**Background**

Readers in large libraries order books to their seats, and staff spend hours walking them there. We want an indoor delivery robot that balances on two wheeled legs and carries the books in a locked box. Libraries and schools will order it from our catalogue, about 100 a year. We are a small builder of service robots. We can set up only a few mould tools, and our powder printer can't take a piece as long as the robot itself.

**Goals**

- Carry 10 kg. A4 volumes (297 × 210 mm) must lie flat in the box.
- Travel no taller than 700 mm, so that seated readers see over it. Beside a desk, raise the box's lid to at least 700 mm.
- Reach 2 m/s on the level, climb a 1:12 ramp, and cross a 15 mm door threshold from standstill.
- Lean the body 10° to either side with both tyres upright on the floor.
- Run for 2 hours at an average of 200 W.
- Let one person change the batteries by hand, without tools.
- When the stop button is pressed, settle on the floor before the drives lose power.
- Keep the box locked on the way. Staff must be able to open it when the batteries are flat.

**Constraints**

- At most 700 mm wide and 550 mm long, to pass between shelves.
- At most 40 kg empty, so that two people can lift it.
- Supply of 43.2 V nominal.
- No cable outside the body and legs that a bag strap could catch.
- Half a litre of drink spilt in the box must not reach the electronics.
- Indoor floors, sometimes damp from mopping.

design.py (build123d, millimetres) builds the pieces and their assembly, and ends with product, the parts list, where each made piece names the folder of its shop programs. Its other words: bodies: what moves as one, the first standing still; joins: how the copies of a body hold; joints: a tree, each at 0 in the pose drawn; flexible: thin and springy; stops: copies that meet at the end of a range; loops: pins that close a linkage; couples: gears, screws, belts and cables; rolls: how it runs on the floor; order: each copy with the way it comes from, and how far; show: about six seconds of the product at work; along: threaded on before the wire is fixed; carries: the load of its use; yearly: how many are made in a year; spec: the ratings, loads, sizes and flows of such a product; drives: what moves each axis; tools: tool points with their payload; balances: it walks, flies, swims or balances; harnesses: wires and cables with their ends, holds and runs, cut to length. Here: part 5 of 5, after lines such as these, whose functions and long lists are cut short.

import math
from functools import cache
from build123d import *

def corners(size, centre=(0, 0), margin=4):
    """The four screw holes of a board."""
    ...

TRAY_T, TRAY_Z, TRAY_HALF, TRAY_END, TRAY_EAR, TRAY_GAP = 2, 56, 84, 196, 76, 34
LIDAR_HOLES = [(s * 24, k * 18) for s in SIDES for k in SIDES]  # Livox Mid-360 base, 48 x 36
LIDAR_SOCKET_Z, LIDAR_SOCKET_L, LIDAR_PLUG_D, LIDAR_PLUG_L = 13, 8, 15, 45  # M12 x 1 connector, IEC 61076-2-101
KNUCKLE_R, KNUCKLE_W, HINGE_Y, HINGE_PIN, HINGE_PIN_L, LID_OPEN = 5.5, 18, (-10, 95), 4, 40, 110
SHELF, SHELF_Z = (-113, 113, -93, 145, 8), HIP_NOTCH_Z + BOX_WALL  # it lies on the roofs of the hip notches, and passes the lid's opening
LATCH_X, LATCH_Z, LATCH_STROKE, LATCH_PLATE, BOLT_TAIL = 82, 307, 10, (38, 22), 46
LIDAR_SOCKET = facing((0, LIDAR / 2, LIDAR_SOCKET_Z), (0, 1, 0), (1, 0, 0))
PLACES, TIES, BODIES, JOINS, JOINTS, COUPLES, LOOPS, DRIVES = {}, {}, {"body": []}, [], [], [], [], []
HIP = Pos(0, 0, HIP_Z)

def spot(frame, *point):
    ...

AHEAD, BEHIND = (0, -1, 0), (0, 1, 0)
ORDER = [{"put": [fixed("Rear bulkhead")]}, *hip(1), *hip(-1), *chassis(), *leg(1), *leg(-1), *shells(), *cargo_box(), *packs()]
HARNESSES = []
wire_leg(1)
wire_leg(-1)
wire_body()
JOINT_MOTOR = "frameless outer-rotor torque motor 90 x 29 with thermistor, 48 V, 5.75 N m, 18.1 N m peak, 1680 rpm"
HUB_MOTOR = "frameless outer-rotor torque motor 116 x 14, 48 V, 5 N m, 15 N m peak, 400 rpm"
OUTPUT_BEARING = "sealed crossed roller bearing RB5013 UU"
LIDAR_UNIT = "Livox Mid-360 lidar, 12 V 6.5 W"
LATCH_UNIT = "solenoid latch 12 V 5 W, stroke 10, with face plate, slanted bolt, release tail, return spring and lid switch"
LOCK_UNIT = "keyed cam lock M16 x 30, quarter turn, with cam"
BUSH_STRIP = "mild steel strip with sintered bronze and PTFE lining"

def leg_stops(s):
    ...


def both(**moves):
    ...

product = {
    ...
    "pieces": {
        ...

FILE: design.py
        "Rear shell": {"folder": "rear_shell", "material": "PC-ABS V0", "finish": "#1b1b1d paint"},
        "Front cover": {"folder": "front_cover", "material": "PA12 V0", "finish": "#1b1b1d paint"},
        "Rear cover": {"folder": "rear_cover", "material": "PA12 V0", "finish": "#1b1b1d paint"},
        "Light guide": {"folder": "light_guide", "material": "acrylic", "finish": "white plastic"},
        "Sensor window": {"folder": "sensor_window", "material": "acrylic", "finish": "#70777d plastic"},
        "Cheek window": {"folder": "cheek_window", "material": "acrylic", "finish": "#34312f plastic"},
        "Box tub": {"folder": "box_tub", "material": "PC-ABS", "finish": "#1b1b1d paint"},
        "Box partition": {"folder": "box_partition", "material": "aluminium 5052-H32", "finish": "#1b1b1d anodised"},
        "Lidar brow": {"folder": "lidar_brow", "material": "PA12", "finish": "#1b1b1d paint"},
        "Lid frame": {"folder": "lid_frame", "material": "PA12", "finish": "#1b1b1d paint"},
        "Lid": {"folder": "lid", "material": "PA12", "finish": "#1b1b1d paint"},
        "Display glass": {"folder": "display_glass", "material": "acrylic", "finish": "#111114 plastic"},
        "Joint driver": {"folder": "joint_driver", "material": "FR4", "finish": "green"},
        "Wheel driver": {"folder": "wheel_driver", "material": "FR4", "finish": "green"},
        "Ring board": {"folder": "ring_board", "material": "FR4", "finish": "green"},
        "Power board": {"folder": "power_board", "material": "FR4", "finish": "green"},
        "Motion board": {"folder": "motion_board", "material": "FR4", "finish": "green"},
        "Box board": {"folder": "box_board", "material": "FR4", "finish": "green"},
        "Magnet cup": {"folder": "magnet_cup", "material": "aluminium 6061-T6", "finish": "aluminium"},
        "Rod pin": {"folder": "rod_pin", "material": "bearing steel 100Cr6", "finish": "steel"},
        "Hub rotor": {"folder": "hub_rotor", "material": "aluminium 6061-T6", "finish": "#1b1b1d anodised"},
        "Motor cover": {"folder": "motor_cover", "material": "aluminium 6061-T6", "finish": "#1b1b1d anodised"},
        "Drain pipe": {"folder": "drain_pipe", "material": "aluminium 6063-T6", "finish": "#1b1b1d anodised"},
        "Fuse lid": {"folder": "fuse_lid", "material": "PA12 V0", "finish": "#1b1b1d plastic"},
        "Hatch gasket": {"folder": "hatch_gasket", "material": "rubber EPDM", "finish": "black rubber"},
        "Hand cover": {"folder": "hand_cover", "material": "aluminium 5052-H32", "finish": "#1b1b1d anodised"},
        "Box shelf": {"folder": "box_shelf", "material": "aluminium 5052-H32", "finish": "#1b1b1d anodised"},
        "Joint stator": {"bought": JOINT_MOTOR, "material": "laminated silicon steel, wound", "finish": "steel", "grams": 500},
        "Joint windings": {"bought": JOINT_MOTOR, "material": "copper, potted", "finish": "copper", "grams": 90},
        "Motor lead end": {"bought": JOINT_MOTOR, "material": "copper, insulated", "finish": "black plastic", "grams": 0.3},
        "Joint magnet ring": {"bought": JOINT_MOTOR, "material": "steel ring with neodymium magnets", "finish": "nickel", "grams": 260},
        "Output bearing outer ring": {"bought": OUTPUT_BEARING, "material": "bearing steel", "finish": "ground steel", "grams": 157},
        "Output bearing inner ring": {"bought": OUTPUT_BEARING, "material": "bearing steel", "finish": "ground steel", "grams": 113},
        "Rotor bearing outer ring": {"bought": "BEARING 6803"},
        "Rotor bearing inner ring": {"bought": "BEARING 6803"},
        "Bearing 6001 outer ring": {"bought": "BEARING 6001"},
        "Bearing 6001 inner ring": {"bought": "BEARING 6001"},
        "Planet pin": {"bought": "hardened dowel pin ISO 8734 10 x 26", "material": "bearing steel", "finish": "ground steel", "grams": 16},
        "Output dowel": {"bought": "hardened dowel pin ISO 8734 8 x 20", "material": "bearing steel", "finish": "ground steel", "grams": 8},
        "Planet needle cup": {"bought": "needle bearing HK1010", "material": "bearing steel", "finish": "bright steel", "grams": 4.1},
        "Retaining ring": {"bought": "light internal circlip without lugs, 67 x 1", "material": "spring steel", "finish": "blackened steel", "grams": 6, "flexible": True},
        "Snap ring": {"bought": "external snap ring without lugs, SW 10 x 1", "material": "spring steel", "finish": "blackened steel", "grams": 0.3, "flexible": True},
        "Rod bush": {"bought": "wrapped composite bush 10 x 12 x 10", "material": BUSH_STRIP, "finish": "tin-plated steel", "grams": 2.6},
        "Knee bush": {"bought": "flanged composite bush 15 x 17 x 9, flange 23", "material": BUSH_STRIP, "finish": "tin-plated steel", "grams": 4.8},
        "Encoder magnet": {"bought": "diametric encoder magnet 6 x 2.5", "material": "neodymium", "finish": "nickel", "grams": 0.5},
        "Lip seal": {"bought": "springless radial shaft seal 55 x 70 x 4", "material": "rubber NBR", "finish": "black rubber", "grams": 8},
        "Heat pad": {"bought": "insulating thermal gap pad 38 x 8 x 1.5, 6 W/m K, self-adhesive", "material": "silicone", "finish": "grey rubber", "grams": 1},
        "Hub stator": {"bought": HUB_MOTOR, "material": "laminated silicon steel, wound", "finish": "steel", "grams": 380},
        "Hub windings": {"bought": HUB_MOTOR, "material": "copper, potted", "finish": "copper", "grams": 130},
        "Hub magnet ring": {"bought": HUB_MOTOR, "material": "steel ring with neodymium magnets", "finish": "nickel", "grams": 170},
        "Axle nut": {"bought": "ISO4035 M10x1"},
        "Axle washer": {"bought": "shim ring DIN 988 10 x 16 x 2", "material": "steel", "finish": "bright steel", "grams": 2},
        "Knee washer": {"bought": "large washer ISO 7093 M6, 6.4 x 18 x 1.6", "material": "steel", "finish": "blackened steel", "grams": 3},
        "Wheel washer": {"bought": "large stainless washer ISO 7093 M6, 6.4 x 18 x 1.6", "material": "stainless steel", "finish": "stainless steel", "grams": 3},
        "Wheel dowel": {"bought": "ISO2338 3x12"},
        "Clinch nut": {"bought": "CLINCH M4"},
        "Resistor nut": {"bought": "ISO4032 M3"},
        "Insert M2": {"bought": "INSERT M2x3"},
        "Insert M4": {"bought": "INSERT M4x6"},
        "Standoff": {"bought": "STANDOFF M3x8"},
        "Hinge pin": {"bought": "ISO2338 4x40"},
        "Battery pack": {"bought": "lithium-ion battery pack 12S1P 43.2 V 5 Ah, 30 A out, 10 A in, keyed, with protection board, thermistor and latch", "material": "PC-ABS case", "finish": "#1b1b1d plastic", "grams": 1250},
        "Battery dock": {"bought": "blade connector for the battery pack, 60 V 30 A, with leads", "material": "PA6", "finish": "black plastic", "grams": 15},
        "Computer": {"bought": "Jetson Orin NX 16 GB computer on its carrier, 12 V 25 W, with heat sink, fan and Wi-Fi", "material": "aluminium, FR4", "finish": "dark grey paint", "grams": 260},
        "Camera": {"bought": "camera module 24 x 24 with M12 lens, USB 5 V 1 W", "material": "FR4, glass", "finish": "black plastic", "grams": 9},
        "Ranger": {"bought": "time-of-flight range sensor module 24 x 24, 5 V 0.4 W", "material": "FR4, glass", "finish": "black plastic", "grams": 5},
        "Lidar base": {"bought": LIDAR_UNIT, "material": "aluminium", "finish": "aluminium", "grams": 225, "threads": [{"male": False, "d": 3, "pitch": 0.5, "from": [x, y, 0], "to": [x, y, 6.5]} for x, y in LIDAR_HOLES]
                       + [{"male": True, "d": 12, "pitch": 1, "from": spot(LIDAR_SOCKET, 0, 0, 1), "to": spot(LIDAR_SOCKET, 0, 0, LIDAR_SOCKET_L)}]},
        "Lidar dome": {"bought": LIDAR_UNIT, "material": "PC", "finish": "#1d4a6e plastic", "grams": 40},
        "Lidar plug": {"bought": "M12 cable socket, 12 pins, A-coded, straight", "material": "brass, PUR", "finish": "black plastic", "grams": 18, "threads": [{"male": False, "d": 12, "pitch": 1, "from": [0, 0, 1], "to": [0, 0, LIDAR_SOCKET_L]}]},
        "Display": {"bought": "5.6 inch serial colour display module, 5 V 2 W", "material": "glass, FR4", "finish": "black plastic", "grams": 120},
        "Speaker": {"bought": "mylar loudspeaker 36 mm, 8 ohm, 2 W", "material": "steel", "finish": "black plastic", "grams": 8},
        "Brake resistor": {"bought": "aluminium-housed wirewound resistor, 2.7 ohm 50 W, for braking pulses of 1200 J", "material": "aluminium", "finish": "brass", "grams": 32},
        "Fan": {"bought": "fan 4010, 12 V 1 W", "material": "PBT", "finish": "black plastic", "grams": 14},
        "Stop button": {"bought": "one-piece emergency stop switch for a 16 mm hole, 2 NC, 24 V 1 A", "material": "PA6", "finish": "#b5451b plastic", "grams": 16, "threads": [{"male": True, "d": 16, "pitch": 1, "from": [0, 0, -0.5], "to": [0, 0, -10]}]},
        "Power button": {"bought": "momentary push switch 16 mm, 60 V 2 A", "material": "stainless steel", "finish": "blackened steel", "grams": 12, "threads": [{"male": True, "d": 16, "pitch": 1, "from": [0, 0, -0.5], "to": [0, 0, -10]}]},
        "Panel nut": {"bought": "panel nut M16 x 1", "material": "brass", "finish": "nickel", "grams": 3, "threads": [{"male": False, "d": 16, "pitch": 1, "from": [0, 0, 0], "to": [0, 0, 3]}]},
        "Latch body": {"bought": LATCH_UNIT, "material": "steel", "finish": "zinc steel", "grams": 75, "threads": [{"male": False, "d": 3, "pitch": 0.5, "from": [x, 0, z], "to": [x, -3, z]} for x, z in corners(LATCH_PLATE)]},
        "Latch bolt": {"bought": LATCH_UNIT, "material": "steel", "finish": "nickel", "grams": 15},
        "Lock barrel": {"bought": LOCK_UNIT, "material": "zinc", "finish": "blackened steel", "grams": 15, "threads": [{"male": True, "d": 16, "pitch": 1, "from": [0, 0, -2.5], "to": [0, 0, -14]}]},
        "Lock cam": {"bought": LOCK_UNIT, "material": "zinc, steel", "finish": "nickel", "grams": 25},
        "Drain seal": {"bought": "self-adhesive closed-cell EPDM foam washer 8 x 20 x 3", "material": "foam", "finish": "black rubber", "grams": 0.12},
        "Tie mount": {"bought": "self-adhesive cable tie mount 12 x 12", "material": "PA6", "finish": "black plastic", "grams": 0.4},
        "Cable grommet": {"bought": "split strain-relief grommet 10 x 6.5 for 4.5 mm cable", "material": "rubber", "finish": "black rubber", "grams": 0.3},
        "Foot": {"bought": "rubber foot 20 x 5.5 with steel washer, for M4", "material": "rubber", "finish": "black rubber", "grams": 3},
        "Light strip": {"bought": "self-adhesive COB LED strip 400 x 5, white, 12 V 4.8 W", "material": "polyimide", "finish": "white plastic", "grams": 8},
        "Antenna": {"bought": "adhesive Wi-Fi antenna 45 x 10 with U.FL lead", "material": "polyimide", "finish": "black plastic", "grams": 2},
        "Button screw M3x8": {"bought": "ISO7380 M3x8", "finish": "blackened steel"},
        "Button screw M4x8": {"bought": "ISO7380 M4x8", "finish": "blackened steel"},
        "Button screw M4x10": {"bought": "ISO7380 M4x10", "finish": "blackened steel"},
        "Button screw M5x12": {"bought": "ISO7380 M5x12", "finish": "blackened steel"},
        "Button screw M6x12": {"bought": "ISO7380 M6x12", "finish": "blackened steel"},
        "Cap screw M2x4": {"bought": "ISO4762 M2x4", "finish": "blackened steel"},
        "Cap screw M3x16": {"bought": "ISO4762 M3x16", "finish": "blackened steel"},
        "Cap screw M3x20": {"bought": "ISO4762 M3x20", "finish": "blackened steel"},
        "Cap screw M3x30": {"bought": "ISO4762 M3x30", "finish": "blackened steel"},
        "Cap screw M4x16": {"bought": "ISO4762 M4x16", "finish": "blackened steel"},
        "Cap screw M5x20": {"bought": "ISO4762 M5x20", "finish": "blackened steel"},
        "Cap screw M5x40": {"bought": "ISO4762 M5x40", "finish": "blackened steel"},
        "Countersunk M3x10": {"bought": "ISO10642 M3x10", "finish": "blackened steel"},
        "Countersunk M3x8": {"bought": "ISO10642 M3x8", "finish": "blackened steel"},
        "Countersunk M4x10": {"bought": "ISO10642 M4x10", "finish": "blackened steel"},
        "Countersunk M4x12": {"bought": "ISO10642 M4x12", "finish": "blackened steel"},
        "Countersunk M4x16": {"bought": "ISO10642 M4x16", "finish": "blackened steel"},
        "Countersunk M4x20": {"bought": "ISO10642 M4x20", "finish": "blackened steel"},
        "Tapping screw 2.2x6.5": {"bought": "TAPPING 2.2x6.5", "finish": "blackened steel"},
        "Tapping screw 2.9x16": {"bought": "TAPPING 2.9x16", "finish": "blackened steel"},
        "Tapping screw 2.9x9.5": {"bought": "TAPPING 2.9x9.5", "finish": "blackened steel"},
    },
    "bodies": BODIES,
    "joins": JOINS,
    "joints": JOINTS,
    "loops": LOOPS,
    "couples": COUPLES,
    "drives": DRIVES,
    "stops": [{"joint": "lid", "at": at, "between": ["Lid-1", "Lid frame-1"]} for at in (0, LID_OPEN)] + leg_stops(1) + leg_stops(-1),
    "rolls": {"along": AHEAD, "wheels": [["left wheel", "Tyre-1"], ["right wheel", "Tyre-2"]]},
    "balances": True,
    "tools": [{"on": "Box shelf-1", "at": spot(HIP, 0, 0, SHELF_Z + TRAY_T), "payload_kg": 10}],
    "carries": [{"on": ["Box shelf-1"], "newtons": 100}],
    "harnesses": HARNESSES,
    "order": ORDER,
    "show": [
        {"move": {"roll": 500}, "seconds": 1.5},
        {"move": both(hip_pitch=-35, knee=-73), "seconds": 1},
        {"move": {"left hip roll": 12, "right hip roll": -12}, "seconds": 0.6},
        {"move": {**both(hip_roll=0), "latch": LATCH_STROKE}, "seconds": 0.6},
        {"move": {"lid": LID_OPEN}, "seconds": 1},
        {"move": {"lid": 0}, "seconds": 1},
        {"move": {**both(hip_pitch=0, knee=0), "latch": 0, "roll": 0}, "seconds": 1.3},
    ],
    "spec": {"grams": 33900, "size": [620, None, None], "volts": 43.2, "watts": 200, "run_hours": 2},
}
